Kick-off memo: hospital delivery robot

We are starting an indoor delivery robot with six separately locked compartments. The customer is a contractor that moves medicines and samples in hospitals. Nurses identify themselves by card and touch screen, and the contractor's own technicians repair the robots on site. Volume is 200 a year.

What it has to do:

- Each compartment takes a box of 190 x 140 x 350 mm and 10 kg, so 60 kg in all.
- A locked door resists a pull of 200 N at its edge. Without power, one key opens all six.
- With doors shut it is at most 950 mm long, 600 mm wide and 1,500 mm high. Empty mass is at most 80 kg.
- It travels at 1 m/s or more on level floors and drives over ramps of 1:12 with the compartments loaded in any way. Hollows 10 mm deep must not cost it its drive. It holds itself on a ramp without power.
- It stops for people. Driving forward at full speed, it also stops before an open stairhead with its weight still on the floor.
- There is a stop button on each side. One person can push a stopped or dead robot on the level with 80 N at most.
- It runs 8 hours on a charge, driving 60% of the time.
- It charges at the contractor's existing docks. Their two sprung contacts, minus and plus, stand 151 and 181 mm above the floor and touch the robot's tail.
- Battery, drive electronics and computer can be changed without removing the compartments.
- It works in dry, heated buildings, to IP20.

Processes, suppliers and layout are open.

---

**What the ramps and the load ask for**

I size the robot for 140 kg: 60 kg of goods and the 80 kg of machine that the brief allows. On 1:12 it pulls back with 140 x 9.81 x 0.083 = 114 N. Going down, a stop at 1.2 m/s² asks for 140 x (1.2 + 0.81) = 281 N. The hard cases are a hollow under the driven wheels and a stairhead at full speed.

**Two columns of lockers on a low base**

Six compartments in one column need about 170 mm each, or 1,020 mm. On a base and gap 400 mm high, that leaves no room for a screen under 1,500 mm. Two columns of three fit, with doors 294 mm wide and 248, 209 and 189 mm high. The tall row is at the bottom, where heavy goods belong.

The cabinet is a module of its own. It stands on two aluminium bearers, 60 mm above the deck, and four M8 bolts hold it. Plugs and leads lie in that gap.

**Keeping the driven wheels on the floor**

Two driven wheels at mid-length let the robot turn on the spot, with castors at the corners. On a rigid chassis, a hollow would leave the driven wheels hanging. Springs could press them down, but their force changes with wheel height and does not follow the payload.

I use a rocker on each side, of 20 mm aluminium plate. It carries the driven wheel 155 mm behind its pivot and a castor 113 mm before it. Driving forward, the castor's contact trails to 83 mm before the pivot, and the wheel takes 83/238 = 35% of the pivot's load, whatever the payload. The rocker swings 5.2 degrees each way, which is 14 mm at the wheel, and ends on a rubber sleeve.

The price is that the body stands on the pivots, well forward of the axle. I estimate that the tail lifts at 0.27 g or more with only the front lockers full. A stop is therefore ramped at 0.12 g, or 0.2 g with the slope of a 1:12 ramp.

**Drives**

Each wheel has a 150 W servo motor, a 20:1 planetary gearbox, a brake and an encoder. At 3,000 rpm the 170 mm wheel runs at 150 rpm, or 1.34 m/s. Two wheels at 9 N m rated give 2 x 9/0.085 = 212 N against the ramp's 114 N. The peak of 424 N covers the 281 N of a downhill stop. Each 1 N m brake holds 1 x 20/0.085 = 235 N at its tyre.

The gearbox should not carry the wheel, so the axle has two 6004 bearings of its own, 22 mm apart at their centres. If the front castors hang over an edge, I estimate up to 700 N on a wheel. The outer bearing then carries 700 x 39/22 = 1,241 N, against a static rating of about 5,000 N.

**Seeing the stairs in time**

With 0.1 s to react, the robot would need 0.13 + 1.34²/2.4 = 0.88 m to stop from the motors' full speed. Sensors under the nose see the floor only 107 mm before the front castors, enough for 0.2 m/s. Two more therefore sit on the nose, tilted 23 degrees down, and see the floor 0.97 m ahead of those castors. From 1.34 m/s that would leave only 90 mm, and a fall down the stairs could kill. The servo driver therefore limits the robot to 1.1 m/s, at the cost of slower trips: it stops in 0.11 + 1.1²/2.4 = 0.61 m. Two laser scanners at opposite corners watch for people.

A tube frame before the nose takes low knocks and serves as an outrigger. Its castors slide up 24 mm in its legs; the foot of a 1:12 ramp asks for at most 17 mm. Fixed castors there would lift the driven wheels.

**Doors, locks and the key**

The doors hinge at the outer edges, so all six solenoid locks share one rail in the middle. A lock stays shut without power. When its hook lifts, a torsion spring swings the door open, so no handle is needed. Gooseneck arms carry the door round the rim on a hidden 6 mm pin. A quarter turn of a key in the back draws one bar down on all six release tails.

**Processes at 200 a year**

- Chassis, lockers, brackets and cabinet skins are laser-cut and folded sheet, which needs no tools of its own. The chassis halves are 3 mm steel, the lockers are 1.2 to 2 mm aluminium and the cabinet's floor, ends and roof are 1.5 mm aluminium. With walls and shelves of 0.8 mm stainless steel, which are no stiffer than 1.2 mm aluminium, the lockers would weigh 21 kg instead of 10.5 kg.
- The lockers are stitched together by laser with filler wire, which works from one side and on lips only 12 mm wide. A stitch 10 mm long and 1 mm wide carries about 10 x 1 x 80 = 800 N in shear.
- Skirts, top cover, rim, back panel and door skins are ABS. The side panels are creased hot; the others are vacuum formed, with draft and rounded edges. Each door skin sits on a 2.5 mm aluminium plate by foam tape, which lets it grow.
- Column, head and screen housings need bosses inside, which forming cannot give. They are injection moulded with 2.5 mm walls.
- Axles and bearing housings are turned.

Motors, gearboxes, brakes, wheels, castors, locks, battery, sensors and the 9 inch panel computer are bought.

**Power and leads**

The pack holds 25.6 x 36 = 922 Wh. I estimate 63 W standing and 110 W driving, so 91 W on average, and 80% of the pack lasts 8.1 hours. A 30 A fuse and a contactor feed the servo driver. A separate control rail keeps computer and encoders alive through a stop.

The motor leads loop up and over to the rockers with slack for their swing. Rear skirt, side panels, belly plate and deck have loops long enough to be moved aside before unplugging. One deck plug serves the column and one the cabinet.

**Assembly and service**

The welded chassis gets its belly plate, castors, rockers and battery, then the equipment plate, shells and deck. Column and cabinet follow. The lockers are welded aside and lowered on two sills; doors, roof, back and rim close them.

With the cabinet in place, the battery slides out at the tail. Driver and contactor come down on the belly plate, with the robot on stands. The light diffuser parts in two halves and bares the computer, which leaves by the nose.

**Check against the brief**

- Box: met. The smallest opening is 219 x 165 mm and the lockers are 424 mm deep.
- Payload of 10 kg a compartment: to be tested on the thin shelves.
- Pull of 200 N on a door: to be tested on lock, hinges and the lockers' welds.
- One key for six doors: met. A quarter turn lowers the bar 7.6 mm, which lifts each hook about 1.4 mm clear of its striker.
- Card and touch screen: both are fitted. The card reader sits behind the front fascia, and reading through it is to be tested.
- Size: met, against 950 x 600 x 1,500 mm. It is 840 mm long with the frame's castors turned forward, 519 mm wide over the stop buttons and about 1,350 mm high.
- Mass of 80 kg: to be tested by weighing the first robot. I estimate 78.7 kg for the pieces, of which the cabinet is 26 kg. Some 45 m of leads at about 22 g/m add 1 kg, which makes 79.7 kg. That leaves only 0.3 kg for paint and errors in my estimate. Paint alone may use it up, so weight has to come off before release, first by wider windows in the steel chassis and castor bridge. With stainless steel lockers, a 5 mm deck and 2 mm cabinet skins the pieces alone would weigh 78.7 + 10.5 + 2.2 = 91 kg. The equipment plate stays 4 mm thick, because the M4 threads in it need that length.
- Speed: met. The motors could reach 1.34 m/s, and the servo driver limits them to the 1.1 m/s that stairheads allow.
- Ramps: motor force met, 212 N against 114 N; grip to be tested. I estimate that climbing 1:10, steeper than asked, with only the rear lockers full needs a friction of about 0.6. Full and going down 1:10, tyres with a friction of 0.7 limit a stop to about 1 m/s². The driver's 1.2 m/s² would make them slide, so it must brake more gently downhill, or the tyres must grip better.
- Hollows: met, 14 mm of wheel travel against 10 mm.
- Holding without power: to be tested for tyre grip. The brakes give 470 N against 114 N.
- Stopping for people: to be tested. The scanners' field has to reach beyond the stop, 0.61 m on the level and more downhill, and their safety rating is still to be settled.
- Stairhead: to be tested. By calculation it stops from 1.1 m/s in 0.61 m against 0.97 m. The frame's light castors run 160 mm ahead, and the 0.36 m left keeps them on the floor too. In reverse the tail sensors allow only 0.2 m/s.
- Stop buttons: met, one on each side.
- Pushing: about 50 N estimated, to be tested. A sprung key switch lifts the brakes from a battery of their own.
- Eight hours: to be tested. I estimate 8.1, with almost no margin. An aged pack would fall short and a larger one would break the 80 kg, so the 63 W standing load must come down.
- Dock: contact heights and polarity met; charging to be tested. Two strips 110 mm wide lie at 151 and 181 mm.
- Service with the compartments in place: met. The battery, 216 mm wide, passes a 225 mm notch, and the computer, 48 mm high, a 65 mm gap; the driver leaves from below.
- IP20: to be tested.

design.py (build123d, millimetres) builds the pieces and their assembly, and ends with product, the parts list, where each made piece names the folder of its shop programs. Its other words: bodies: what moves as one, the first standing still; joins: how the copies of a body hold; joints: a tree, each at 0 in the pose drawn; stops: copies that meet at the end of a range; loops: pins that close a linkage; couples: gears, screws, belts and cables; followers: pushed along until they touch; rolls: how it runs on the floor; springs: their two ends; cables: drawn only; order: each copy with the way it comes from, and how far; show: about six seconds of the product at work; along: threaded on before the wire is fixed; carries: the load of its use; yearly: how many are made in a year; spec: the ratings, loads, sizes and flows of such a product; drives: what moves each axis. Part 1 of 6:

FILE: design.py
"""Six-door indoor delivery robot. The nose points to -x, the doors face -y."""

import math
from functools import cache

from build123d import *


SUB, KEEP = Mode.SUBTRACT, Mode.INTERSECT
UP, DOWN, FORE, AFT, NEAR, FAR = (0, 0, 1), (0, 0, -1), (-1, 0, 0), (1, 0, 0), (0, -1, 0), (0, 1, 0)
SIDES = (-1, 1)
CLEAR = {3: 3.4, 4: 4.5, 5: 5.5, 6: 6.6, 8: 9}  # ISO 273 clearance holes
WASHER = (4.3, 9, 0.8)  # ISO 7089 M4
CLINCH = {4: (5.4, 7.9, 2), 5: (6.4, 8.7, 2), 6: (8.7, 11, 4)}  # self-clinching nuts: hole, body, height
PILOT, BOSS = {2.9: 2.3, 4.2: 3.3}, {2.9: 6, 4.2: 8.6}  # cored holes and bosses for tapping screws
MOULD_WALL, MOULD_DRAFT, FORM_DRAFT, ROOT_R = 2.5, 1, 3, 0.8
BOND, PAINT = 0.15, 0.06  # room for adhesive under a trimmed edge, and for paint under what is screwed on

# Skirts
BASE_L, BASE_W, BASE_R = 720, 466, 95
SKIRT_Z0, SKIRT_Z1, SKIRT_T = 30, 207, 3
CREASE_Z, CREASE_H, CREASE_R, BULGE = 114, 14, 12, 5
SEAM_X, SEAM_GAP = 229, 1
SKIRT_DRAFT = 1.2  # the end skirts narrow toward the nose and the tail
RAMP_X, RAMP_ANGLE = 275, 20  # their lower edge rises from here
PANEL_Y = 232.6
ARCH_Z, ARCH_TOP, ARCH_FOOT = 52, 136, 192
PANEL_SCREW_X, PANEL_SCREW_Z = 10, (146, 190)  # each side of a seam
BRACKET_W, BRACKET_T, BRACKET_R, BRACKET_Z0, BRACKET_Y, BRACKET_PITCH = 38, 4, 5, 134, 208, 18
BACKING_X, BACKING_Y, BACKING_GAP = 91, 129, 1.5  # more brackets stand beside the stop buttons, and behind the nose and the tail
STOP_AT, BUTTON_AT, SONAR_AT = (122, 178), (180, 170), (-200, 163)  # x and z on the door side
STOP_D, SONAR_D = 16, 16
TAIL_SONAR_Y, SWITCH_AT = 98, (-88, 143)  # sensors and main switch on the tail
GUARD_T, GUARD_TURN = 8, 20
GUARD_OUTLINE = [(-56, 32), (-22, 32), (62, 62), (62, 94), (24, 111), (-56, 111)]
CHARGE_Z, CHARGE_PITCH, CHARGE_SPAN = 166, 30, 80
INSULATOR, ELECTRODE = (130, 64, 8), (110, 16, 4)
CONTACT_D, CONTACT_FLANGE, EYELET_T, EYELET_REACH = 8, (12, 2), 0.8, 20  # brass sleeves and lugs behind the electrodes

# Waist band, light band, top cover and deck
BAND_Z0, BAND_T, BAND_PROUD, BAND_EDGE = 208, 2.5, 2, 6
BAND_OPENING = (570, 320, 70)
BATTERY_WAY, FLAP, FLAP_Z = (225, 229), (218, 35, 1.5), 210.5  # the band's notch at the tail: width and top; a flap on the rear skirt shuts it
LAMP_D, LAMP_Z, LAMP_TURN = 16, 224, 38
APRON_INSET, APRON_H, DIFFUSER_T, DIFFUSER_Z1 = 11, 11.5, 2.2, 310
FIXING_X, FIXING_Y, FIXING_Z, FIXING_HOLE = 120, 50, 298, 5.5  # screws in the drum's sides and ends, under the cover's edge
FIXING_W, FIXING_T, FIXING_FOOT, FIXING_END = 16, 2, 13, 7  # their brackets stand under the band's screws
DRUM = (590, 336, 95)
SCANNER_AT = [(-290, -172), (290, 172)]
SCANNER_D, SCANNER_HOLE, SCANNER_BODY, SCANNER_FLANGE, SCANNER_SCREW, SCANNER_Z = 44, 46, 52, 58, 22, (208, 308)
STRIP_Y, STRIP_X, STRIP_L, STRIP_W, STRIP_T = 196, 323, (440, 200), 10, 3
COVER_T, COVER_Z1 = 2.6, 337
# Rings of the top cover: inset and height along the sides, inset and height at the nose, radius of the front corners
COVER_ROWS = [(0, 312, 0, 312, 95), (0.5, 316, 1.2, 324, 94.5), (1.3, 320, 2.5, 337, 94), (2.7, 324, 4.6, 350, 92), (4.5, 327.5, 9, 361, 89), (7, 330.5, 19, 370, 85),
              (9.5, 332.7, 33, 375, 79), (12, 334.4, 47, 376, 73), (14.3, 335.5, 60, 373, 68), (16.5, 336.3, 70, 364, 65), (18.6, 336.7, 76.5, 352, 63),
              (21, 336.9, 82.5, 342, 62), (24.5, COVER_Z1, 92, COVER_Z1, 60)]
COVER_OPENING, COVER_NOTCH = (-245, 310, 370, 40), (-332, 86)  # from, to, width, radius; front and width of the spine's notch
COVER_SCREWS = [(x, y) for x in (-190, 40, 250) for y in (-196, 196)]
NOSE_SENSOR, HOOD_D, HOOD_H, HOOD_DEEP = (-318, 152, 375), 28, 9, 20
SCOOP_D, SCOOP_W, SCOOP_L, SCOOP_TILT = 12, 16, 31, 23  # each sensor looks down its scoop, at the floor 970 mm before a front castor
NOSE_EYE, NOSE_BODY = (-1, 2.5), (12, -16, 2.5, 7)  # x and z in the hood; width, foot, top and depth
DECK_X0, DECK_X1, DECK_W, DECK_T = -266, 335, 416, 4
DECK_Z = COVER_Z1 + DECK_T
PORT_AT, PORT_D = (58, -160), 36
SOCKET_D, DECK_SOCKETS, ELBOW_Z, ELBOW_L = 24, [(24, 0), (-172, 0)], 26, 30  # for the cabinet and the column

# Chassis
TUB_T, TUB_Y, TUB_Z0, TUB_Z1, TUB_FLANGE_Y = 3, 113, 32, 240, 172
FLOOR_X, WALL_X0, WALL_X1, FLANGE_X = 188, -245, 310, 245
WINDOW_X, WINDOW_Z, WINDOW_Y = 46, 136, 90
BELLY_T, BELLY_X, BELLY_LAP, BELLY_SPANS = 2, (-184, 98), 20, ((100, 184), (0, 110))  # driver and contactor stand on a plate under the floor, and come out downward with it
BELLY_WAYS = [(-FLOOR_X - 10, -60, 81), (40, 92, 44)]  # from, to, half width
TUB_WINDOWS = [(-225, -135, 165, 210), (135, 220, 130, 205)]
PLATE_T, PLATE_INSET = 4, 5
PLATE_Z = TUB_Z1 + PLATE_T
BAND_Z1 = PLATE_Z + BAND_T
DIFFUSER_Z0 = BAND_Z1 + 0.3  # it hangs on its screws, clear of the band
POST_AF, POST_Y, POST_END_X, POST_STUD, POST_TAP = 22, 140, (-215, 225), 18, 24
CASTOR_X, FRONT_CASTOR_Y, REAR_CASTOR_Y, CASTOR_H = 268, 150, 155, 100
CASTOR_PLATE, CASTOR_HOLES, CASTOR_D, CASTOR_TRAIL = (77, 67, 2.5), (61.5, 51.5), 75, 30
BRIDGE_T, BRIDGE_X0, BRIDGE_X1 = 5, 92, 338
BRIDGE_Z = CASTOR_H + BRIDGE_T
BRIDGE_WINDOW = (140, 222, 66)  # from, to, half width
FENDER_GAP, FENDER_X = 1.5, 240  # bridge and nose plate back the corner guards, this far inside the skirts, from here on
NOSE_T, NOSE_BACK_X, NOSE_LEG, NOSE_LEG_X, NOSE_ARM = 4, -304, 26, -140, 19
NOSE_Z = BRIDGE_Z - NOSE_T
TOE_Y, TOE_Z, TOE_TAB, CLIFF_AT, TAIL_CLIFF_AT = 56, 49, 30, (-345, 104), (345, 126)  # sensors that look under the nose, and at the floor
BATTERY, BATTERY_X = (190, 216, 120), 215  # with the rear skirt and its rear clamp off, it slides out at the tail
CLAMP_T, CLAMP_W, CLAMP_LIP, CLAMP_FOOT, CLAMP_SCREW = 3, 50, 22, 26, (17, 15)
CLAMP_PAD, CLAMP_GAP = (15, 3), 2  # foam under the lip, squeezed by a third
# Bought units: middle, body, span of the screws along x and y
DRIVER = ((-120, 0), (110, 130, 31), (90, 144))
CONTACTOR = ((66, 0), (44, 50, 52), (0, 70))
BRAKE_MODULE, RELEASE_BATTERY = ((-330, -44), (44, 60, 30), (0, 72)), ((-330, 44), (44, 60, 50), (0, 72))
COMPUTER = ((-165, 0), (150, 110, 48), (110, 124))
CONVERTER = ((165, 60), (74, 56, 30), (0, 70))
SAFETY_RELAY = ((250, 0), (45, 100, 48), (0, 114))
IMU = ((0, 0), (28, 28, 14), (0, 40))
EAR_T, SOCKET_S, SOCKET_H = 2, 8, 6
# Their sockets, from the middle of each
DRIVER_PORTS = {"left motor": (44, -56), "right motor": (44, 56), "left encoder": (44, -8), "right encoder": (44, 8), "torque off": (20, -42), "logic": (20, -26), "brakes": (20, 26),
                "computer": (-5, -45), "minus": (-5, -20), "tap": (-5, 0), "plus": (-5, 20), "battery": (-5, 45)}
CONTACTOR_PORTS = {"in": (10, 14), "out": (-10, -14), "coil": (10, -14), "tap": (-10, 14)}
BRAKE_PORTS, RELEASE_PORTS = {"left": (12, 12), "right": (12, 24), "relay": (12, -22), "driver": (12, 0), "release": (-12, -10), "battery": (-12, 22)}, {"out": (-12, -10)}
CONVERTER_PORTS, IMU_PORTS = {"in": (0, -18), "out": (-26, 0)}, {"computer": (0, 0)}
RELAY_ROWS = [["supply", "left stop", "left start", "coil", "computer", "right start", "right stop"], ["left nose", "left tail", "release", "release switch", "right tail", "right nose"],
              ["left floor", "left scanner", "torque off", "brakes", "right floor", "right scanner"]]
RELAY_PORTS = {name: (15 * row - 15, 13 * k - 39 + 6.5 * (row % 2)) for row, names in enumerate(RELAY_ROWS) for k, name in enumerate(names)}
# The computer's sockets lie in two rows along each side, the door side first; each takes an RJ45 or a USB plug, and has room for it
JACK, JACK_PITCH, JACK_Z, PLUG_L = (16, 13.5, 2), 22, (13, 30), 35
JACK_ROWS = [[["left spare", "camera", "ranger", "left scanner", "driver"], ["left sonar", "left tail", "control", "cabinet"]],
             [["right spare", "depth camera", "inertial unit", "right scanner", "supply"], ["right sonar", "right tail", "relay"]]]
JACKS = {name: (JACK_PITCH * (k - 2 + row / 2), s, JACK_Z[1 - row]) for s, rows in zip(SIDES, JACK_ROWS) for row, names in enumerate(rows) for k, name in enumerate(names)}
BATTERY_POST, BATTERY_SIGNAL, TERMINAL_H, TERMINAL_TAP = (66, 23), (88, 85), 4, 14  # on its rear face: each side of the middle, and above the floor
CHARGE_SOCKET_Z = (134, 189)
FUSE_S, FUSE_BAR, FUSE_REACH, LUG_REACH = 22, 3, 41, 27.2
FAN_AT, FAN_S, FAN_T, FAN_PITCH, FAN_BORE, FAN_GUARD_T = (-25, 78), 60, 25, 50, 57, 1.5
PLATE_WAYS, WAY_D = [(-30, -70), (55, 45), (25, -64)], 40
PLATE_WINDOWS = [(-205, -125, -40, 40), (90, 170, -90, -40), (115, 200, 100, 125), (-60, 100, 125, 160), (-60, 100, -160, -112)]
BOARD_T, STANDOFF_H, STANDOFF_D, BOARD_MARGIN = 1.6, 12, 4.2, 5
POWER_BOARD, POWER_BOARD_AT = (130, 84), (130, -62)
POWER_PLUGS = {"supply": (-42, 33), "cabinet": (-20, 33), "fan": (0, 33), "converter": (20, 33), "relay": (35, 33), "logic": (47, 33), "control": (-57, 0), "eyes": (57, 0),
               "left lamp": (-45, -34), "front strip": (-30, -34), "left strip": (-15, -34), "right strip": (15, -34), "rear strip": (30, -34), "right lamp": (45, -34)}

# Rockers and drives
WHEEL_D, WHEEL_W, WHEEL_Y, RIM_D = 170, 40, 202, 150
AXLE_Z = WHEEL_D / 2
ROCKER_Y, ROCKER_T = 160, 20
ROCKER_IN, ROCKER_OUT = ROCKER_Y - ROCKER_T / 2, ROCKER_Y + ROCKER_T / 2
# The body stands on these pivots and the rear castors. Its tail lifts at no less than 0.43 g empty, 0.32 g full, and 0.27 g with only the front lockers full.
# Every stop is ramped at 0.12 g, which is 0.22 g down a ramp of 1:10; locked tyres slide before the tail lifts.
PIVOT, STOP_SHAFT = (-155, AXLE_Z), (-195, 137)
SHAFT_BAR, SHAFT_D, SHAFT_PLAY, SHAFT_END = 20, 16, 0.03, 179  # journal 16 f7
BUSH_OD, BUSH_FLANGE, BUSH_FLANGE_T, BUSH_L = 22, 28, 3, 12
SHIM_T, CLIP_T, CLIP_GROOVE, END_PLAY = 1, 1, 15.2, 0.1  # DIN 988 shim, DIN 471 circlip
SPOT_FACE, ROCKER_PLAY = (32, 0.8), 0.3  # the plate is faced to size under the bushes' flanges
BOSS_Y = (ROCKER_IN + SPOT_FACE[1], ROCKER_OUT - SPOT_FACE[1])
SHOULDER_Y = BOSS_Y[0] - BUSH_FLANGE_T - ROCKER_PLAY / 2
SHIM_Y = BOSS_Y[1] + BUSH_FLANGE_T + ROCKER_PLAY / 2
SLEEVE_D, STOP_HOLE = 26, 38
ROCKER_SWING = 2 * math.degrees(math.asin((STOP_HOLE - SLEEVE_D) / 4 / math.dist(PIVOT, STOP_SHAFT)))
PAD_T, PAD_SCREW = 8, 16
PAD_Z = CASTOR_H + PAD_T
ROCKER_OUTLINE = [(46, 39, 30), (46, 131, 30), (-118, 131, 40), (-180, 172, 30), (-226, 168, 30), (-240, 136, 12), (-302, 134, 6), (-302, PAD_Z, 2), (-221, PAD_Z, 12), (-172, 61, 40), (-50, 39, 40)]
ROCKER_WINDOW, LEAD_IN = (-85, 89, 64, 52), 0.5
FLANGE_S, FLANGE_PILOT, FLANGE_PCD = 60, 50, 70  # 60 mm servo flange
BEARING_BORE, BEARING_OD, BEARING_W, BEARING_GAP = 20, 42, 12, 10  # 6004
BEARING_Y, SEAT_BORE, SEAT_SHAFT = 157, 41.98, 20.01  # 42 N7 and 20 k6
HUB_Y = BEARING_Y + 2 * BEARING_W + BEARING_GAP
HOUSING_Y0, HOUSING_Y1, HOUSING_FLANGE, HOUSING_FLANGE_T, HOUSING_D = 154, 196, 84, 7, 54
RING_T, RING_GROOVE, RING_SLOT = 1.75, 44.5, 1.85  # DIN 472 circlip
STUB_D, STUB_Y0, COLLAR_D, COLLAR_Y0, AXLE_Y1, HUB_Y1, AXLE_TAP = 14, 127, 25, 153.5, 215.5, 216, 18
STUB_KEY, WHEEL_KEY = (5, 20, 3, 140), (6, 16, 3.5, 205.5)  # DIN 6885: width, length, depth in the shaft, middle
GEARBOX_L, MOTOR_L, BRAKE_L, ENCODER_L, RATIO = 62, 46, 29, 10, 20
MOTOR_Y = ROCKER_IN - GEARBOX_L
BRAKE_Y = MOTOR_Y - MOTOR_L
ENCODER_Y = BRAKE_Y - BRAKE_L
MOTOR_SHAFT, MOTOR_FLANGE_T, BRAKE_OD, BRAKE_PCD = 8, 7, 56, 48
ENCODER_D, ENCODER_PCD, ENCODER_EAR, ENCODER_TAP = 38, 46, (9, 1), 7

# Column and head
COLUMN_X0, COLUMN_X1, COLUMN_W, COLUMN_Z1, COLUMN_EDGE = -355, -302, 112, 661, 13
FLARE_Z, FLARE_R, FLARE_ANGLE, FOOT_Z, CREST_Z = 424, 62, 58, 356, 377
CAMERA_WINDOW, DEPTH_WINDOW, RANGER_WINDOW = (621, 78, 54, 24), (572, 76, 20, 9.5), (535, 50, 30, 14)  # height, width, size, radius
PANE, PANE_T, PANE_Z, CAMERA_LENS, DEPTH_LENS, DEPTH_LENSES = (82, 96), 1.5, 605, 16, 8, (-29, -10, 10, 29)
HEAD_X0, HEAD_Z, HEAD_W, HEAD_H, HEAD_EDGE = -367, 701.5, 250, 80, 3
VISOR, VISOR_T = (240, 71), 3
EYE_Y, EYE_D, EYE_RING, PUPIL_D, EYE_DEPTH, EYE_WEB = 85, 62, 48, 34, 9, 2
MIC_X, MIC_Y, MIC_D = -340, (-75, -50, 50, 75), 6
SPINE_X, SPINE_T, SPINE_W, SPINE_Z1, SPINE_FOOT_X = -326, 3, 80, 722, -205
SPINE_BOLTS = [(x, y) for x in (-252, -220) for y in (-20, 20)]
COLUMN_BOSSES, HEAD_BOSSES = [(y, z) for z in (425, 495) for y in (-20, 20)], [(y, HEAD_Z) for y in (-20, 20)]
PILOT_L = 18
SENSOR_SCREW_Y, SENSOR_WAY, LEAD_X = 20, 12, -309
DEPTH_CAMERA, DEPTH_AT, DEPTH_TILT, DEPTH_SLOT = (72, 16, 11), (-346.5, 575), 25, (72, 16)  # it looks down, and sees the floor from 350 mm before the frame
WEDGE_W, WEDGE_Z, WEDGE_SCREW, WEDGE_GRIP = 68, (568, 590), (26, 578), 4
EYE_BOARD, EYE_BOARD_X, EYE_BOARD_HOLES = (228, 58), -352, [(y, z) for y in (-42, 42) for z in (-21, 21)]
BACK_COVER_T, BACK_COVER_Z0, BACK_COVER_SCREWS = 2, 380, [(y, z) for z in (465, 680) for y in (-26, 26)]
GUSSET_X, GUSSET_KNEE, GUSSET_Z1 = -232, 376, 430

# Cabinet; u is measured along x from its middle
CAB_X, CAB_L, CAB_W, CAB_Z1, ROOF_R, FOOT_R, CAB_EDGE = 24, 640, 434, 1180, 72, 22, 12
BEARER_U, BEARER_S, BEARER_T, BEARER_L = 108, 60, 3, 364
CRUSH_D = 14  # sleeves that carry the bolts' load through the bearers
CAB_Z0 = DECK_Z + BEARER_S
CAB_SEAM_Z, SKIN_T, SKIN_Y = 500, 1.5, 202
RIM_T, BACK_PANEL_T, NOTCH_U, NOTCH_Z = 3, 3.5, 262, 418
VENTS, VENT_PITCH, VENT, VENT_Z = 37, 9, (6, 20), 517
DOOR_W, DOOR_GAP, DOOR_DEEP, DOOR_EDGE, DOOR_T, DOOR_R, DOOR_CORNER, RIM_GAP = 294, 3, 8.5, 4, 2.3, 5.5, 52, 5
DOOR_ROWS = [(505, 753), (756, 965), (968, 1157)]
FASCIA_Z, FASCIA_R = (421, 502), 28
DOOR_U = (DOOR_W + DOOR_GAP) / 2
FIELD_U = DOOR_W + DOOR_GAP / 2
DOOR_Y = -CAB_W / 2
SKIN_SET, PLATE_PLAY, DOOR_TAPE, DOOR_TAPE_IN = 0.3, 0.4, (230, 25, 4), 30  # each skin fits over its plate, on three strips of foam tape that let it grow
FOAM_BLOCK, FASCIA_BLOCKS = (40, 19, 9.5), [(u, z) for z in (437, 486) for u in (-240, -90, 90, 240)]
# The rim hangs on the front frame by six hooks. Two screws behind the fascia keep it from being lifted off them
RIM_HOOK_Z, RIM_HOOK_U, RIM_HOOK_T, RIM_HOOK_GRIP, RIM_HOOK_PLAY, RIM_LIFT = (745, 955), 150, 6, 6.5, 0.5, 8
RIM_SCREW, RIM_TAB = (282, 490.5), 6
RELEASE_Z, RELEASE_D, RELEASE_L, RELEASE_NOTCH = 1050, 22, 45, (11.5, 4)  # the brakes' key switch, in a 22.3 hole with a notch to IEC 60947-5-1
# Inside of the cabinet
LINER_T, NUT_SHEET_T, FRAME_T, DOOR_PLATE_T, CARCASS_Y = 1.2, 1.5, 2, 2.5, 212
FRAME_Y = -CARCASS_Y - FRAME_T
FRAME_U, FRAME_Z0 = 307, 422
WALL_U, WALL_Z1, LIP = (22, 268), 1160, 12
FLOOR_Z, SHELF_Z, CEILING_Z = 515, (766, 978), 1148
HATCH, HATCH_T, HATCH_WAY, HATCH_SCREW_Y = (210, 376), 1.5, (180, 330), 177
OPENING_U, OPENING_R, OPENING_IN = (35, 254), 12, 12
GASKET_W, GASKET_T = 5, 4  # open-cell polyurethane foam of 4 kPa at most, squeezed a quarter: 10 N at the lock
SILL_T, SILL_Z1, SILL_U, SILL_FOOT_U, SILL_FOOT_Y, SILL_TOP_Y = 3, 486, 285, 200, 124, 190
SILL_SCREWS, SILL_SCREW_Z, READER_WAY = (-200, -70, 70, 200), 455, 16
RIB_L, RIB_H, RIB_RISE, SEAM_RIB_Z, RIB_TAPE = 400, 14, 49, 505, (12, 1.1)
RIB_HOLE, RIB_HOLES, RIB_PITCH = 30, 7, 52
BACK_SLOT_Z, BACK_SCREWS = (484, 1108), [(u, z) for z in (750, 1060) for u in (-287, 287)]
BRACE_L, BRACE_Y, SCREEN_WAY, SCREEN_WAY_D = 200, (-176, -53), (0, -112), 16
HINGE_U, HINGE_Y, HINGE_Z, DOOR_SWING = 306, -205, (629, 860, 1045), 105
ARM_Z, ARM_H, ARM_R, ARM_HUB, ARM_FOOT, ARM_FOOT_T, ARM_SCREW_X = 27, 22, (15, 21), 7, (-33, -11.5), 4, -27
ARM_RIB, RIB_PLAY = (-19, 2, 2), 0.1  # middle, width, height; it clocks the arm in a slot of the door's plate
SPOKE_ANGLE, SPOKE_L, SPOKE_T, ARM_CORNER = 76, 29, (5, 3), 1
PIN_D, PIN_PLAY, DOOR_BUSH = 6, 0.1, (8, 10, 12, 1)  # bush: outside, length, flange and its thickness
LUG_T, LUG_R, LUG_Y, LEAF_Y, LEAF_SCREWS, SETTING_HOLE = 3, 7, -10, 90, [(12, -24), (12, 24), (80, 0)], 5.5
HINGE_PLAY, CLIP_PLAY = 1, 1.2  # inside and outside the folded lugs; the door rests on the lower lug, each pin hangs on its upper clip
LUG_Z = ARM_Z + ARM_H / 2 + DOOR_BUSH[3] + HINGE_PLAY / 2
BRACKET_LIFT, PIN_DROP = (HINGE_PLAY - END_PLAY) / 2, (CLIP_PLAY - END_PLAY) / 2
PIN_Z, PIN_GROOVE, PIN_END, STOP_PIN_R = LUG_Z + LUG_T, (5, 0.75), 3.5, 25.3  # grooves for DIN 6799 5
HINGE_NOTCH_H = 95
WIRE_D, COIL_R, COILS, COIL_PITCH, SPRING_LEG, SPRING_ARM, SPRING_HOOK, SPRING_BEND, SPRING_WIND = 1.4, 4.4, 17, 1.6, 30, 13, 5, 2.2, 150
LOCK, LOCK_Y, LOCK_BOLTS, LOCK_TURN = (13, 58, 73), -209, [(49, -28), (49, 28)], 20
HOOK_PIVOT, HOOK_Y, HOOK_END, HOOK_T = 38, 17, 66, 4  # its pivot, its catching face and the end of its release tail, from the lock's face
HOOK_DROP, HOOK_TAIL, LOCK_SLOT, LOCK_LEAD = 5, 5, (1.4, 2), (2.5, 24)  # the slot's floor carries the striker, and the square face runs on far below it
LOCK_BACK = LOCK_Y + LOCK[1]
LOCK_RAIL_T, LOCK_RAIL_Z, RAIL_HOOKS, RAIL_HOOK_H, RAIL_LIFT = 2, (487, 1096), (540, 690, 920, 1085), 8, 6
TAIL_Z, RAIL_TAB, RAIL_EARS, RAIL_EAR = (520, 540), (528, 536), (700, 980), 12  # a tab on the rail's tail sits in the key plate, and holds the rail on its hooks
# Without power, a quarter turn of the key rocks a lever, which draws a bar down on the six release tails: 47 N at the bar, 0.3 N m at the key
KEY_U, KEY_D, KEY_FLATS, KEY_L, KEY_PLUG, KEY_TURN, CAM_R, CAM_T, CAM_TIP, CAM_PLAY = 12, 16, 14, 16, 10, 90, 12, 2, 8, 0.3
KEY_PLATE, KEY_SCREW_U = (100, 70, 2), 42
LEVER_Y, LEVER_Z, LEVER_T, LEVER_H, LEVER_PLAY, FORK_Y = -42, 548, 2, 22, 0.25, (190, 204)
SHOULDER = (5.5, 2.5)  # DIN 923 M4
RELEASE_BAR_T, RELEASE_BAR_W, RELEASE_HEAD, RELEASE_PLAY = 1.5, 9, (21, 8), 0.5
RELEASE_BAR_Y, LEVER_U = LOCK_BACK + 0.2 + RELEASE_BAR_T / 2, (LOCK_RAIL_T + LEVER_T) / 2 + LEVER_PLAY
KEY_PLATE_Y = CARCASS_Y + NUT_SHEET_T
CAM_Y, CAM_RISE = KEY_PLATE_Y + KEY_PLATE[2] - KEY_L - END_PLAY - CAM_T / 2, 2 * CAM_R * math.sin(math.radians(KEY_TURN / 2))
KEY_Z, LEVER_TURN = LEVER_Z + CAM_RISE / 2, math.degrees(math.atan(CAM_RISE / (CAM_Y - LEVER_Y)))
RELEASE_DROP = (LEVER_Y - RELEASE_BAR_Y) * math.sin(math.radians(LEVER_TURN))
LOCK_U = (LOCK_RAIL_T + LOCK[0]) / 2
STRIKER_T, STRIKER_W, STRIKER_U, STRIKER_WINDOW, STRIKER_SCREW_Z, STRIKER_HOLE = 2, 17, 11, 13, (10, 21), 5
STRIKER_WAY = (21, -4, 29)  # in the frame: half its width, from, to
LOCK_BOARD, LOCK_BOARD_AT = (140, 76), (0, 70)
LOCK_PLUGS = {"supply": (-48, -30), "reader": (-22, -30), "screen": (22, -30), "speaker": (-62, 0), **{f"lock {k + 1}": (20 * k - 50, 30) for k in range(6)}}
CAB_WAY_D = 20
READER, SPEAKER, SPEAKER_AT = (70, 44, 7), (30, 100, 28), (-180, 0)

# Screen
SCREEN_AT, SCREEN_TILT = (CAB_X, -155, 1280), 51
SCREEN, SCREEN_R, BEZEL_H, SCREEN_DEEP = (272, 184), 18, 14, 40
GLASS, LCD, LIT = (240, 152, 3), (218, 136, 14), (198, 112)  # a 9 inch panel: its case, and the lit area
GLASS_R, GLASS_PLAY, GLASS_TAPE = 4, 0.4, 0.8  # the glass lies on a frame of foam tape, with play all round, so that the bezel can grow and shrink
BEZEL_BOSSES, WELL_D = [(x, y) for x in (-116, 116) for y in (-58, 58)], 7
NECK_BOLTS, NECK_WAY = [(x, y) for x in (-37.5, 37.5) for y in (-55, -10)], (0, -25)
NECK_PLATE, NECK_PLATE_WAY = (92, 60, 2), 30  # it holds the nuts for those bolts, and keeps clear of the lead
NECK_BOSSES = [(-52, -163), (52, -163), (-30, -75), (30, -75)]
# Rows of the neck: height above the roof, half width, front, rear, corner radius
NECK_ROWS = [(0, 104, -181, -52, 44), (9, 92, -179, -62, 40), (22, 82, -177, -73, 34), (42, 75, -175, -85, 29), (70, 70, -173, -98, 25), (105, 66, -171, -112, 22)]

# Tube frame
TUBE_D, TUBE_T, TUBE_R, BAR_D, BAR_ANGLE = 25, 1.5, 70, 20, 35
FRAME_X, OUTER_Y, INNER_Y, LEG_Y, HOOP_Z, LOW_RAIL_Z, LOW_RAIL_R, LEG_Z = -420, 188, 98, -166, 438, 234, 55, 100
COPE_BACK, COPE_PLAY = 6, 0.3
TAPE_T, TAPE_ARC, TAPE_L = 1.5, 24, 24
MOUNT_T, MOUNT_Y, MOUNT_Z = 4, (62, 206), (418, 474)
MOUNT_SCREWS = [(143, 436), (143, 461), (74, 461)]
MOUNT_X = CAB_X - CAB_L / 2 - PAINT - MOUNT_T
# The hoops run on into the plinth. Bolted to a rest, their ends take a knock; a stay hangs the mount on the sill
HOOP_HOLE, REST_T, REST_U, REST_Y, REST_Z1, REST_HOLE, REST_SLOT = 28, 3, (-127, -90), (78, 205.5), 458, 13, 4
HOOP_PLUG, HOOP_WASHER = (18, 3), (8.4, 23, 4)  # weld-in plug: length and flange; DIN 6340 washer
HOOP_END_X = CAB_X + REST_U[0] - HOOP_PLUG[1]
STAY_R, STAY_Z, STAY_Y, STAY_END_U, STAY_SCREWS = 13, (426, 454, 479), (60, 170), -210, [(-275, 466.5), (-220, 466.5)]
STEM_CASTOR_H, STEM_CASTOR_D, STEM_CASTOR_TRAIL, STEM_NUT = 70, 50, 22, (19, 6)
# The frame's castors can rise in its legs, so that they don't lift the drive wheels at the foot of a ramp: 1:12 asks for 16.5 mm, 1:10 for 20
FLOAT, PLUNGER_D, PLUNGER_L, PLUNGER_TAP = 24, 16, 102, 18  # bright bar, h9
GUIDE_BUSH = (16.06, 18, 12)  # at each end of a guide 78 long
KEEPER_D, KEEPER_L, KEEPER_Z, KEEPER_SLOT = 4, 24, 133, 4.4  # ISO 8752 spring pin

POSTS = [(x, s * POST_Y) for x in (CAB_X - BEARER_U, CAB_X + BEARER_U, *POST_END_X) for s in SIDES]


# ---------------------------------------------------------------- features

def tan(degrees):
    return math.tan(math.radians(degrees))


def polar(r, degrees):
    return r * math.cos(math.radians(degrees)), r * math.sin(math.radians(degrees))


def grid(middle, span):
    """The corners of a pattern of two or four holes."""
    return sorted({(middle[0] + a * span[0] / 2, middle[1] + b * span[1] / 2) for a in SIDES for b in SIDES})


def board_holes(size, middle=(0, 0)):
    return grid(middle, [s - 2 * BOARD_MARGIN for s in size])


def block(x0, x1, y0, y1, z0, z1, mode=Mode.ADD):
    with Locations(((x0 + x1) / 2, (y0 + y1) / 2, (z0 + z1) / 2)):
        Box(abs(x1 - x0), abs(y1 - y0), abs(z1 - z0), mode=mode)


def rods(d, starts, way, length, mode=Mode.ADD):
    with Locations(*[Location(Plane(p, z_dir=way)) for p in starts]):
        Cylinder(d / 2, length, align=(Align.CENTER, Align.CENTER, Align.MIN), mode=mode)


def holes(d, starts, way, depth):
    rods(d, starts, way, depth, SUB)


def sunk_holes(size, starts, way, depth):
    """Holes for ISO 10642 countersunk screws."""
    holes(CLEAR[size], starts, way, depth)
    with Locations(*[Location(Plane(p, z_dir=way)) for p in starts]):
        Cone(1.12 * size, size / 2, 0.62 * size, align=(Align.CENTER, Align.CENTER, Align.MIN), mode=SUB)


def bosses(d, tips, way, length, root=ROOT_R):
    """Moulded bosses with half a degree of draft, from their free ends to the wall, where they are rounded."""
    r = d / 2 + length * tan(0.6)
    foot = [(r, length, root), (r + 2 * root, length), (r + 2 * root, length + root), (0, length + root)] if root else [(r, length), (0, length)]
    with BuildPart() as boss:
        turned((0, 0), (d / 2, 0), *foot)
    return [at(p, way) * boss.part for p in tips]


def cored(d, tips, way, depth, wider=0):
    """The core pins' holes in those bosses. wider: the length of a step at the mouth, which clears the screw and stiffens the pin."""
    with Locations(*[Location(Plane(p, z_dir=way)) for p in tips]):
        for r, long in [(d / 2 + 0.05 + wider * tan(0.55), depth)] + [(d / 2 + 1.2, wider)] * bool(wider):
            Cone(r, r - long * tan(0.55), long, align=(Align.CENTER, Align.CENTER, Align.MIN), mode=SUB)


def outline(*corners):
    """A polygon; a third number rounds that corner."""
    with BuildSketch() as sketch:
        points = [c[:2] for c in corners]
        turning = sum(a[0] * b[1] - a[1] * b[0] for a, b in zip(points, points[1:] + points[:1]))
        Polygon(*(points if turning > 0 else points[::-1]), align=None)
        for c in corners:
            if len(c) > 2 and c[2] > 0:
                fillet(sketch.vertices().sort_by_distance((c[0], c[1], 0))[0], c[2])
    return sketch.sketch


def panel(x0, x1, y0, y1, r):
    """A rectangle with one corner radius, or four from the lower left round."""
    radii = r if isinstance(r, (tuple, list)) else [r] * 4
    return outline(*[(*c, k) for c, k in zip(((x0, y0), (x1, y0), (x1, y1), (x0, y1)), radii)])


def centred(length, width, r):
    return panel(-length / 2, length / 2, -width / 2, width / 2, r)


def bent(t, r, *face):
    """The section of bent sheet: one face runs through the points, the metal lies on its left, r is the inside radius."""
    points = [Vector(*p) for p in face]
    ways = [(b - a).normalized() for a, b in zip(points, points[1:])]
    lefts = [Vector(-w.Y, w.X) for w in ways]
    near, far = [face[0]], [tuple(points[0] + lefts[0] * t)[:2]]
    for p, a, b in zip(points[1:], lefts, lefts[1:]):
        outside = a.cross(b).Z > 0
        near.append((p.X, p.Y, r + t * outside))
        far.append((*tuple(p + (a + b) * t / (1 + a.dot(b)))[:2], r + t * (not outside)))
    return outline(*near, face[-1], tuple(points[-1] + lefts[-1] * t)[:2], *far[::-1])


def along_x(section, x0, x1, mode=Mode.ADD):
    """Extrudes a section drawn in y and z."""
    extrude(Plane.YZ.offset(x0) * section, x1 - x0, dir=AFT, mode=mode)


def along_y(section, y0, y1, mode=Mode.ADD):
    """Extrudes a section drawn in x and z."""
    extrude(Plane.XZ.offset(-y0) * section, y1 - y0, dir=FAR, mode=mode)


def along_z(section, z0, z1, mode=Mode.ADD):
    extrude(Plane.XY.offset(z0) * section, z1 - z0, dir=UP, mode=mode)


def turned(*profile, mode=Mode.ADD):
    """Revolves a profile of (radius, z) about z."""
    revolve(Plane.XZ * outline(*profile), Axis.Z, mode=mode)


def tray(length, width, r, deep, edge, wall=0, draft=FORM_DRAFT, below=0):
    """A drafted body with a rounded top edge, standing on z = 0. With wall: the room inside it; below: how far it runs on under z = 0."""
    inset = wall - below * tan(draft)
    radii = [k - inset for k in (r if isinstance(r, (tuple, list)) else [r] * 4)]
    with BuildPart() as body:
        extrude(Plane.XY.offset(-below) * centred(length - 2 * inset, width - 2 * inset, radii), deep - wall + below, taper=draft)
        fillet(body.faces().sort_by(Axis.Z)[-1].edges(), max(edge - wall, 0.6))
    return body.part


def shell(wall, *sizes, **more):
    """Adds that body, hollowed from below."""
    add(tray(*sizes, **more))
    add(tray(*sizes, wall=wall, below=1, **more), mode=SUB)


def at(point, way=UP, across=None):
    return Location(Plane(point, x_dir=across, z_dir=way))


def point(place, *local):
    return [round(v, 3) for v in (place * Pos(*local)).position]


# ---------------------------------------------------------------- chassis

def tub_side():
    """The chassis seen from the side."""
    return outline((-FLOOR_X, TUB_Z0 - 1), (FLOOR_X, TUB_Z0 - 1), (FLOOR_X, BRIDGE_Z, 3), (WALL_X1, BRIDGE_Z), (WALL_X1, 160, 10), (FLANGE_X, 215, 10), (FLANGE_X, TUB_Z1 + 1),
                   (WALL_X0, TUB_Z1 + 1), (WALL_X0, 125, 10), (-FLOOR_X, 100, 10))


FLOOR_SCREWS = sorted((p for middle, _, span in (DRIVER, CONTACTOR) for p in grid(middle, span)), key=lambda p: p[1])
BELLY_SCREWS = sorted((p for unit, span in zip((DRIVER, CONTACTOR), BELLY_SPANS) for p in grid(unit[0], span)), key=lambda p: p[1])
TUB_WAY = (98, 195, 36)  # for the leads of buttons, lamps and sensors


def make_right_chassis_half():
    """Floor, wall and flange; the two halves are welded along the middle of the floor."""
    with BuildPart() as half:
        along_x(bent(TUB_T, TUB_T, (0, TUB_Z0), (TUB_Y, TUB_Z0), (TUB_Y, TUB_Z1 - TUB_T), (TUB_FLANGE_Y, TUB_Z1 - TUB_T)), WALL_X0, WALL_X1)
        along_y(tub_side(), 0, BASE_W, KEEP)
        along_y(panel(-WINDOW_X, WINDOW_X, 0, WINDOW_Z, 8), WINDOW_Y, TUB_Y + 1, SUB)  # the drive swings in this window
        for window in TUB_WINDOWS:
            along_y(panel(*window, 12), WINDOW_Y, TUB_Y + 1, SUB)
        for x0, x1, wide in BELLY_WAYS:
            along_z(panel(x0, x1, -wide, wide, 4), TUB_Z0, TUB_Z0 + TUB_T, SUB)
        holes(SHAFT_BAR + 0.2, [(x, TUB_Y, z) for x, z in (PIVOT, STOP_SHAFT)], NEAR, TUB_T)
        holes(TUB_WAY[2], [(s * TUB_WAY[0], TUB_Y, TUB_WAY[1]) for s in SIDES], NEAR, TUB_T)
        holes(CLEAR[8], [(x, y, TUB_Z1) for x, y in POSTS if y > 0], DOWN, TUB_T)
        holes(CLINCH[4][0], [(x, y, TUB_Z0) for x, y in BELLY_SCREWS if y > 0], UP, TUB_T)
    return half.part


def make_left_chassis_half():
    with BuildPart() as half:
        add(make_right_chassis_half())
        mirror(about=Plane.XZ, mode=Mode.REPLACE)
    return half.part


def make_belly_plate():
    (_, knee, wide), (neck, _, narrow) = BELLY_WAYS
    half = [(BELLY_X[0], wide + BELLY_LAP, 6), (knee + 6, wide + BELLY_LAP, 6), (knee + 6, BELLY_LAP, 10), (neck - 6, BELLY_LAP, 10), (neck - 6, narrow + BELLY_LAP, 6), (BELLY_X[1], narrow + BELLY_LAP, 6)]
    with BuildPart() as plate:
        along_z(outline(*half, *[(x, -y, r) for x, y, r in half[::-1]]), TUB_Z0 - BELLY_T, TUB_Z0)
        for d, places in ((CLINCH[4][0], FLOOR_SCREWS), (CLEAR[4], BELLY_SCREWS)):
            holes(d, [(x, y, TUB_Z0) for x, y in places], DOWN, BELLY_T)
    return plate.part


TAIL_CLIFFS = grid((TAIL_CLIFF_AT[0], 0), (0, 2 * TAIL_CLIFF_AT[1]))
REAR_CASTOR_BOLTS = [p for s in SIDES for p in grid((CASTOR_X, s * REAR_CASTOR_Y), CASTOR_HOLES)]
CLAMP_SCREWS = grid((BATTERY_X, 0), (BATTERY[0] + 2 * CLAMP_SCREW[0], 2 * CLAMP_SCREW[1]))


def fender(inset=0):
    """The room inside the rear skirt at the height of the guards."""
    off = BULGE - SKIRT_T - FENDER_GAP - inset
    half = BASE_W / 2 - (BASE_L / 2 - SEAM_X) * tan(SKIRT_DRAFT) + off
    return panel(FENDER_X, BASE_L / 2 + off, -half, half, (4, BASE_R + off, BASE_R + off, 4))


def make_castor_bridge():
    """It carries the rear castors and the battery, and backs the rear guards."""
    x0, wing, inner = CASTOR_X - 42, REAR_CASTOR_Y + 37, TUB_Y - TUB_T - 0.2
    half = [(BRIDGE_X0, 30, 5), (BRIDGE_X0 + 50, inner, 5), (x0, inner, 2), (x0, wing, 6), (CASTOR_X, wing)]
    with BuildPart() as bridge:
        along_z(outline(*half, *[(c[0], -c[1], *c[2:]) for c in half[::-1]]), CASTOR_H, BRIDGE_Z)
        along_z(fender(), CASTOR_H, BRIDGE_Z)
        along_z(panel(BRIDGE_X1, BASE_L, -inner, inner, 10), CASTOR_H, BRIDGE_Z, SUB)
        for x0, x1 in (BRIDGE_WINDOW[:2], (CASTOR_X - 22, CASTOR_X + 22)):
            along_z(panel(x0, x1, -BRIDGE_WINDOW[2], BRIDGE_WINDOW[2], 12), CASTOR_H, BRIDGE_Z, SUB)
        for d, places in ((CLEAR[8], REAR_CASTOR_BOLTS), (5, CLAMP_SCREWS), (SONAR_D, TAIL_CLIFFS)):
            holes(d, [(x, y, CASTOR_H) for x, y in places], UP, BRIDGE_T)
    return bridge.part


NOSE_SCREWS = [p for middle, _, span in (BRAKE_MODULE, RELEASE_BATTERY) for p in grid(middle, span)]
CLIFFS = grid((CLIFF_AT[0], 0), (0, 2 * CLIFF_AT[1]))
TOE_X = NOSE_BACK_X + 2 * NOSE_T + 2


def make_nose_plate():
    """Its legs are welded between the chassis' walls; its arms reach round the front castors and back the front guards."""
    inner = TUB_Y - TUB_T - 0.2
    with BuildSketch() as plan:
        add(fender(), rotation=180)
        add(fender(NOSE_ARM), rotation=180, mode=SUB)
        add(panel(-FENDER_X - 5, 0, -BASE_W / 2 + NOSE_ARM + 2, BASE_W / 2 - NOSE_ARM - 2, 0), mode=SUB)
        root = -BASE_L / 2 + NOSE_ARM / 2
        half = [(root, REAR_CASTOR_Y + 5), (-320, REAR_CASTOR_Y - 15, 10), (-320, inner, 6), (NOSE_LEG_X, inner, 3), (NOSE_LEG_X, inner - NOSE_LEG, 3), (NOSE_BACK_X, inner - NOSE_LEG, 5)]
        add(outline(*half, *[(c[0], -c[1], *c[2:]) for c in half[::-1]]))
    with BuildPart() as plate:
        along_z(plan.sketch, NOSE_Z, BRIDGE_Z)
        for s in SIDES:
            along_y(bent(NOSE_T, NOSE_T, (NOSE_BACK_X, NOSE_Z), (TOE_X - NOSE_T, NOSE_Z), (TOE_X - NOSE_T, TOE_Z - TOE_TAB / 2)), s * TOE_Y - TOE_TAB / 2, s * TOE_Y + TOE_TAB / 2)
        holes(SONAR_D, [(TOE_X, s * TOE_Y, TOE_Z) for s in SIDES], FORE, NOSE_T)
        for d, places in ((SONAR_D, CLIFFS), (4, NOSE_SCREWS)):
            holes(d, [(x, y, BRIDGE_Z) for x, y in places], DOWN, NOSE_T)
    return plate.part


def shaft_profile():
    r, groove = (SHAFT_D - SHAFT_PLAY) / 2, SHIM_Y + SHIM_T
    return [(SHAFT_BAR / 2, SHOULDER_Y), (r, SHOULDER_Y), (r, groove), (CLIP_GROOVE / 2, groove), (CLIP_GROOVE / 2, groove + CLIP_T + 0.1), (r, groove + CLIP_T + 0.1), (r, SHAFT_END - 0.8), (r - 0.8, SHAFT_END), (0, SHAFT_END)]


def make_cross_shaft():
    with BuildPart() as shaft:
        turned(*[(r, -z) for r, z in shaft_profile()[::-1]], *shaft_profile())
    return shaft.part


def make_stop_sleeve():
    with BuildPart() as sleeve:
        turned((SHAFT_D / 2, SHOULDER_Y), (SLEEVE_D / 2, SHOULDER_Y), (SLEEVE_D / 2, SHIM_Y), (SHAFT_D / 2, SHIM_Y))
    return sleeve.part


def make_battery_clamp():
    """Drawn about the middle of the battery's floor."""
    x, top = BATTERY[0] / 2, BATTERY[2] + CLAMP_GAP
    with BuildPart() as clamp:
        along_y(bent(CLAMP_T, CLAMP_T, (x - CLAMP_LIP, top), (x, top), (x, 0), (x + CLAMP_FOOT, 0)), -CLAMP_W / 2, CLAMP_W / 2)
        holes(CLEAR[5], [(x + CLAMP_SCREW[0], s * CLAMP_SCREW[1], 0) for s in SIDES], UP, CLAMP_T)
    return clamp.part


def make_post():
    high = COVER_Z1 - PLATE_Z
    with BuildPart() as post:
        with BuildSketch():
            RegularPolygon(POST_AF / 2, 6, major_radius=False)
        extrude(amount=high)
        turned((0, 0), (3.1, 0), (3.1, -2.5), (4, -2.5), (4, 0.9 - POST_STUD), (3.1, -POST_STUD), (0, -POST_STUD))  # M8, with its relief
        turned((0, high), (4, high), (4, high - POST_TAP), (3.4, high - POST_TAP), (3.4, high - POST_TAP - 5), (0, high - POST_TAP - 7), mode=SUB)
    return post.part


BRACKETS = [(a * SEAM_X, b) for a in SIDES for b in SIDES]
BRACKET_PLACES = [Pos(x, 0, 0) * Rot(0, 0, 90 - 90 * s) for x, s in BRACKETS]  # at the seams
BACKING_PLACES = [Rot(0, 0, turn) * Pos(-BACKING_X, 0, 0) for turn in (0, 180)]
BACKING_PLACES += [Rot(0, 0, 90 * a) * Pos(b * BACKING_Y, BASE_L / 2 - BACKING_GAP - PANEL_Y, 0) for a in SIDES for b in SIDES]
BRACKET_SCREWS = grid((0, BRACKET_Y), (BRACKET_PITCH, 0))
SCANNER_SCREWS = [(k * SCANNER_SCREW, -k * SCANNER_SCREW) for k in SIDES]
UNDER_SCREWS = [tuple(point(place, *p)[:2]) for place in BRACKET_PLACES + BACKING_PLACES for p in BRACKET_SCREWS] + [(x + a, y + b) for x, y in SCANNER_AT for a, b in SCANNER_SCREWS]
UNIT_SCREWS = [p for middle, _, span in (COMPUTER, CONVERTER, SAFETY_RELAY, IMU) for p in grid(middle, span)]
FAN_SCREWS = grid(FAN_AT, (FAN_PITCH, FAN_PITCH))
HALF_FIXINGS = [Rot(0, 0, 180) * Pos(s * FIXING_X, DRUM[1] / 2, 0) for s in SIDES] + [Rot(0, 0, -90) * Pos(-FIXING_Y, DRUM[0] / 2, 0)]  # y points out of the drum's foot
FIXINGS = [Rot(0, 0, turn) * place for turn in (0, 180) for place in HALF_FIXINGS]
BAND_SCREWS = [tuple(point(place, 0, FIXING_FOOT, 0)[:2]) for place in FIXINGS]
PLATE_TAPS = UNDER_SCREWS + UNIT_SCREWS + FAN_SCREWS + BAND_SCREWS


def make_equipment_plate():
    with BuildPart() as plate:
        along_z(centred(BASE_L - 2 * PLATE_INSET, BASE_W - 2 * PLATE_INSET, BASE_R - PLATE_INSET), TUB_Z1, PLATE_Z)
        for d, places in ((CLEAR[8], POSTS), (SCANNER_HOLE, SCANNER_AT), (WAY_D, PLATE_WAYS), (4, PLATE_TAPS), (STANDOFF_D, board_holes(POWER_BOARD, POWER_BOARD_AT))):
            holes(d, [(x, y, PLATE_Z) for x, y in places], DOWN, PLATE_T)
        for window in PLATE_WINDOWS:
            along_z(panel(*window, 10), TUB_Z1, PLATE_Z, SUB)
        with BuildSketch(Plane.XY.offset(TUB_Z1)):  # the fan blows through these slots
            for k in range(-2, 3):
                with Locations((FAN_AT[0], FAN_AT[1] + 11 * k)):
                    SlotOverall(FAN_BORE - 6 * k * k, 7)
        extrude(amount=PLATE_T, mode=SUB)
    return plate.part


def make_skirt_bracket():
    y = PANEL_Y - SKIRT_T
    with BuildPart() as bracket:
        along_x(bent(BRACKET_T, BRACKET_R, (y, BRACKET_Z0), (y, TUB_Z1), (BRACKET_Y - 11, TUB_Z1)), -BRACKET_W / 2, BRACKET_W / 2)
        holes(CLINCH[4][0], [(k * PANEL_SCREW_X, y, z) for k in SIDES for z in PANEL_SCREW_Z], NEAR, BRACKET_T)
        holes(CLEAR[4], [(*p, TUB_Z1) for p in BRACKET_SCREWS], DOWN, BRACKET_T)
    return bracket.part


def make_deck():
    with BuildPart() as deck:
        along_z(panel(DECK_X0, DECK_X1, -DECK_W / 2, DECK_W / 2, (60, 70, 70, 60)), COVER_Z1, DECK_Z)
        for d, places in ((CLEAR[8], POSTS), (PORT_D, [PORT_AT]), (SOCKET_D + 0.2, DECK_SOCKETS), (4, COVER_SCREWS), (CLINCH[6][0], SPINE_BOLTS)):
            holes(d, [(x, y, DECK_Z) for x, y in places], DOWN, DECK_T)
    return deck.part

# ---------------------------------------------------------------- rockers and drives

FLANGE_BOLTS = [polar(FLANGE_PCD / 2, a) for a in (45, 135, 225, 315)]
BRAKE_BOLTS = [polar(BRAKE_PCD / 2, a) for a in (30, 150, 270)]
ENCODER_SCREWS = grid((0, 0), (ENCODER_PCD, 0))
PAD_TAP = 14


def make_rocker():
    """Drawn flat: x as on the robot, y upward, z across its thickness."""
    x, y, wide, high = ROCKER_WINDOW
    with BuildPart() as rocker:
        along_z(outline(*ROCKER_OUTLINE), -ROCKER_T / 2, ROCKER_T / 2)
        along_z(panel(x - wide / 2, x + wide / 2, y - high / 2, y + high / 2, 10), -ROCKER_T, ROCKER_T, SUB)
        for d, places in ((FLANGE_PILOT, [(0, AXLE_Z)]), (BUSH_OD, [PIVOT]), (STOP_HOLE, [STOP_SHAFT]), (CLEAR[5], [(a, AXLE_Z + b) for a, b in FLANGE_BOLTS])):
            holes(d, [(a, b, ROCKER_T / 2) for a, b in places], DOWN, ROCKER_T)
        for s in SIDES:
            holes(SPOT_FACE[0], [(*PIVOT, s * ROCKER_T / 2)], (0, 0, -s), SPOT_FACE[1])
        chamfer([e for e in rocker.edges().filter_by(GeomType.CIRCLE) if e.is_closed and round(2 * e.radius) in (FLANGE_PILOT, BUSH_OD)], LEAD_IN)
        feet = [(-CASTOR_X + s * PAD_SCREW, PAD_Z, 0) for s in SIDES]
        holes(6, feet, FAR, PAD_TAP)
        holes(5, feet, FAR, PAD_TAP + 3.5)
    return rocker.part


def make_castor_pad():
    with BuildPart() as pad:
        along_z(centred(CASTOR_PLATE[0] + 7, CASTOR_PLATE[1] + 5, 8), 0, PAD_T)
        holes(8, [(x, y, 0) for x, y in grid((0, 0), CASTOR_HOLES)], UP, PAD_T)
        sunk_holes(6, [(s * PAD_SCREW, ROCKER_Y - FRONT_CASTOR_Y, 0) for s in SIDES], UP, PAD_T)
    return pad.part


# The housing and the axle of a drive are drawn along z, at their distance from the robot's middle.
def housing_outside():
    pilot, flange = (FLANGE_PILOT - 0.04) / 2, ROCKER_OUT + HOUSING_FLANGE_T
    return [(HOUSING_D / 2 - 0.5, HOUSING_Y1), (HOUSING_D / 2, HOUSING_Y1 - 0.5), (HOUSING_D / 2, flange), (HOUSING_FLANGE / 2, flange), (HOUSING_FLANGE / 2, ROCKER_OUT), (pilot, ROCKER_OUT), (pilot, HOUSING_Y0 + 0.8), (pilot - 0.8, HOUSING_Y0)]


def housing_inside():
    return [(SEAT_BORE / 2 + 0.8, HOUSING_Y1), (SEAT_BORE / 2, HOUSING_Y1 - 0.8), (SEAT_BORE / 2, BEARING_Y), (18.5, BEARING_Y), (18.5, HOUSING_Y0)]


def make_bearing_housing():
    with BuildPart() as housing:
        turned(*housing_outside(), *housing_inside()[::-1])
        holes(RING_GROOVE, [(0, 0, HUB_Y)], UP, RING_SLOT)
        holes(CLEAR[5], [(x, y, ROCKER_OUT) for x, y in FLANGE_BOLTS], UP, HOUSING_FLANGE_T)
    return housing.part


def axle_profile():
    stub, seat = (STUB_D - 0.03) / 2, SEAT_SHAFT / 2
    return [(stub - 0.8, STUB_Y0), (stub, STUB_Y0 + 0.8), (stub, COLLAR_Y0), (COLLAR_D / 2, COLLAR_Y0), (COLLAR_D / 2, BEARING_Y), (seat, BEARING_Y), (seat, AXLE_Y1 - 0.8), (seat - 0.8, AXLE_Y1)]


def make_axle():
    with BuildPart() as axle:
        turned((0, STUB_Y0), *axle_profile(), (4, AXLE_Y1), (4, AXLE_Y1 - AXLE_TAP), (3.4, AXLE_Y1 - AXLE_TAP), (3.4, AXLE_Y1 - AXLE_TAP - 4), (0, AXLE_Y1 - AXLE_TAP - 6))
        for d, (wide, long, deep, middle) in ((STUB_D, STUB_KEY), (BEARING_BORE, WHEEL_KEY)):
            with BuildSketch(Plane.XZ.offset(deep - d / 2)):
                with Locations((0, middle)):
                    SlotOverall(long, wide, rotation=90)
            extrude(amount=-d, mode=SUB)
    return axle.part


def make_bearing_spacer():
    with BuildPart() as spacer:
        turned((BEARING_BORE / 2 + 0.1, 0), (COLLAR_D / 2, 0), (COLLAR_D / 2, BEARING_GAP), (BEARING_BORE / 2 + 0.1, BEARING_GAP))
    return spacer.part


# ---------------------------------------------------------------- shells of the base

def skirt_section(outer, inner, z0=SKIRT_Z0, z1=SKIRT_Z1):
    """The skirt's section between two offsets from the base's plan."""
    def line(off):
        k = off * math.tan(math.atan2(BULGE, CREASE_H) / 2)
        return [(BULGE + off, z0), (BULGE + off, CREASE_Z + k, CREASE_R + max(off, -9)), (off, CREASE_Z + CREASE_H + k, CREASE_R - off), (off, z1)]
    return outline(*line(outer), *line(inner)[::-1])


def round_the_end(section, back=0):
    """Sweeps a section round the +x end of the base, from seam to seam."""
    x0, y0 = SEAM_X + SEAM_GAP / 2, BASE_W / 2
    start, corner = (x0 - back, y0 + back * tan(SKIRT_DRAFT)), (BASE_L / 2, y0 - (BASE_L / 2 - x0) * tan(SKIRT_DRAFT))
    with BuildPart() as band:
        with BuildLine() as path:
            FilletPolyline(start, corner, (corner[0], -corner[1]), (start[0], -start[1]), radius=BASE_R)
        sweep(Plane((*start, 0), (tan(SKIRT_DRAFT), 1, 0), (1, -tan(SKIRT_DRAFT), 0)) * section, path.wire())
    return band.part


SKIRT_HOLES = [(SEAM_X + PANEL_SCREW_X, s * BASE_W / 2, z) for s in SIDES for z in PANEL_SCREW_Z]
CHARGE_SCREWS = grid((0, CHARGE_Z), (CHARGE_SPAN, CHARGE_PITCH))
TAIL_SONARS = [(s * TAIL_SONAR_Y, CHARGE_Z) for s in SIDES]
TAIL_HOLES = [(CONTACT_D + 0.5, CHARGE_SCREWS), (SONAR_D, TAIL_SONARS), (STOP_D + 0.2, [SWITCH_AT])]


def make_front_skirt():
    with BuildPart() as skirt:
        add(round_the_end(skirt_section(0, -SKIRT_T)))
        along_y(outline((RAMP_X - 20, SKIRT_Z0 - 20 * tan(RAMP_ANGLE)), (RAMP_X + 100, 0), (RAMP_X + 100, SKIRT_Z0 + 100 * tan(RAMP_ANGLE))), -BASE_W, BASE_W, SUB)
        for s in SIDES:
            holes(CLEAR[4], [(x, y + s, z) for x, y, z in SKIRT_HOLES if y * s > 0], (0, -s, 0), 3 * SKIRT_T)
    return skirt.part


def make_rear_skirt():
    with BuildPart() as skirt:
        add(make_front_skirt())
        for d, places in TAIL_HOLES:
            holes(d, [(BASE_L / 2, y, z) for y, z in places], FORE, SKIRT_T)
    return skirt.part


def make_tail_flap():
    with BuildPart() as flap:
        along_z(centred(*FLAP[:2], 3), 0, FLAP[2])
    return flap.part


PANEL_HOLES = [(CLEAR[4], [(s * (SEAM_X - PANEL_SCREW_X), z) for s in SIDES for z in PANEL_SCREW_Z]), (STOP_D + 0.2, [STOP_AT, BUTTON_AT]), (SONAR_D, [SONAR_AT])]


def wheel_arch():
    rise = (ARCH_Z - SKIRT_Z0) / (ARCH_FOOT - ARCH_TOP)
    foot = ARCH_FOOT + 20 / rise
    return outline((-foot, SKIRT_Z0 - 20), (foot, SKIRT_Z0 - 20), (ARCH_TOP, ARCH_Z, 60), (-ARCH_TOP, ARCH_Z, 60))


def make_side_panel():
    """Drawn flat: x as on the door side, y upward, the outside toward +z."""
    half = SEAM_X - SEAM_GAP / 2
    with BuildPart() as side:
        extrude(Plane((-half, 0, 0), UP, FORE) * skirt_section(0, -SKIRT_T), 2 * half, dir=AFT)
        along_z(wheel_arch(), -20, 20, SUB)
        for d, places in PANEL_HOLES:
            holes(d, [(x, z, 0) for x, z in places], DOWN, SKIRT_T)
    return side.part


GUARD_PLANE = Plane((BASE_L / 2 - BASE_R, BASE_W / 2 - BASE_R, 0), (*polar(1, -GUARD_TURN), 0), (*polar(-1, 90 - GUARD_TURN), 0))


def make_left_guard():
    with BuildPart() as guard:
        extrude(GUARD_PLANE * outline(*[(*c, 16) for c in GUARD_OUTLINE]), -1.5 * BASE_R)
        add(round_the_end(panel(BULGE - 30, BULGE + GUARD_T, 0, SKIRT_Z1, 0), back=10), mode=KEEP)
        crown = guard.faces().sort_by(SortBy.AREA)[-1]
        rim = [f for f in guard.faces() if f.normal_at().dot(crown.normal_at()) > 0.7]
        fillet([e for f in rim for e in f.edges() if sum(e in g.edges() for g in rim) == 1], GUARD_T - 2.5)
        add(round_the_end(panel(-40, BULGE, 0, SKIRT_Z1, 0), back=10), mode=SUB)
    return guard.part


def make_right_guard():
    with BuildPart() as guard:
        add(make_left_guard())
        mirror(about=Plane.XZ, mode=Mode.REPLACE)
    return guard.part


def make_charge_insulator():
    with BuildPart() as insulator:
        along_z(centred(*INSULATOR[:2], 10), 0, INSULATOR[2])
        holes(CONTACT_D + 0.5, [(y, z - CHARGE_Z, 0) for y, z in CHARGE_SCREWS], UP, INSULATOR[2])
    return insulator.part


def make_electrode():
    with BuildPart() as strip:
        along_z(centred(*ELECTRODE[:2], 6), 0, ELECTRODE[2])
        sunk_holes(4, [(s * CHARGE_SPAN / 2, 0, ELECTRODE[2]) for s in SIDES], DOWN, ELECTRODE[2])
    return strip.part
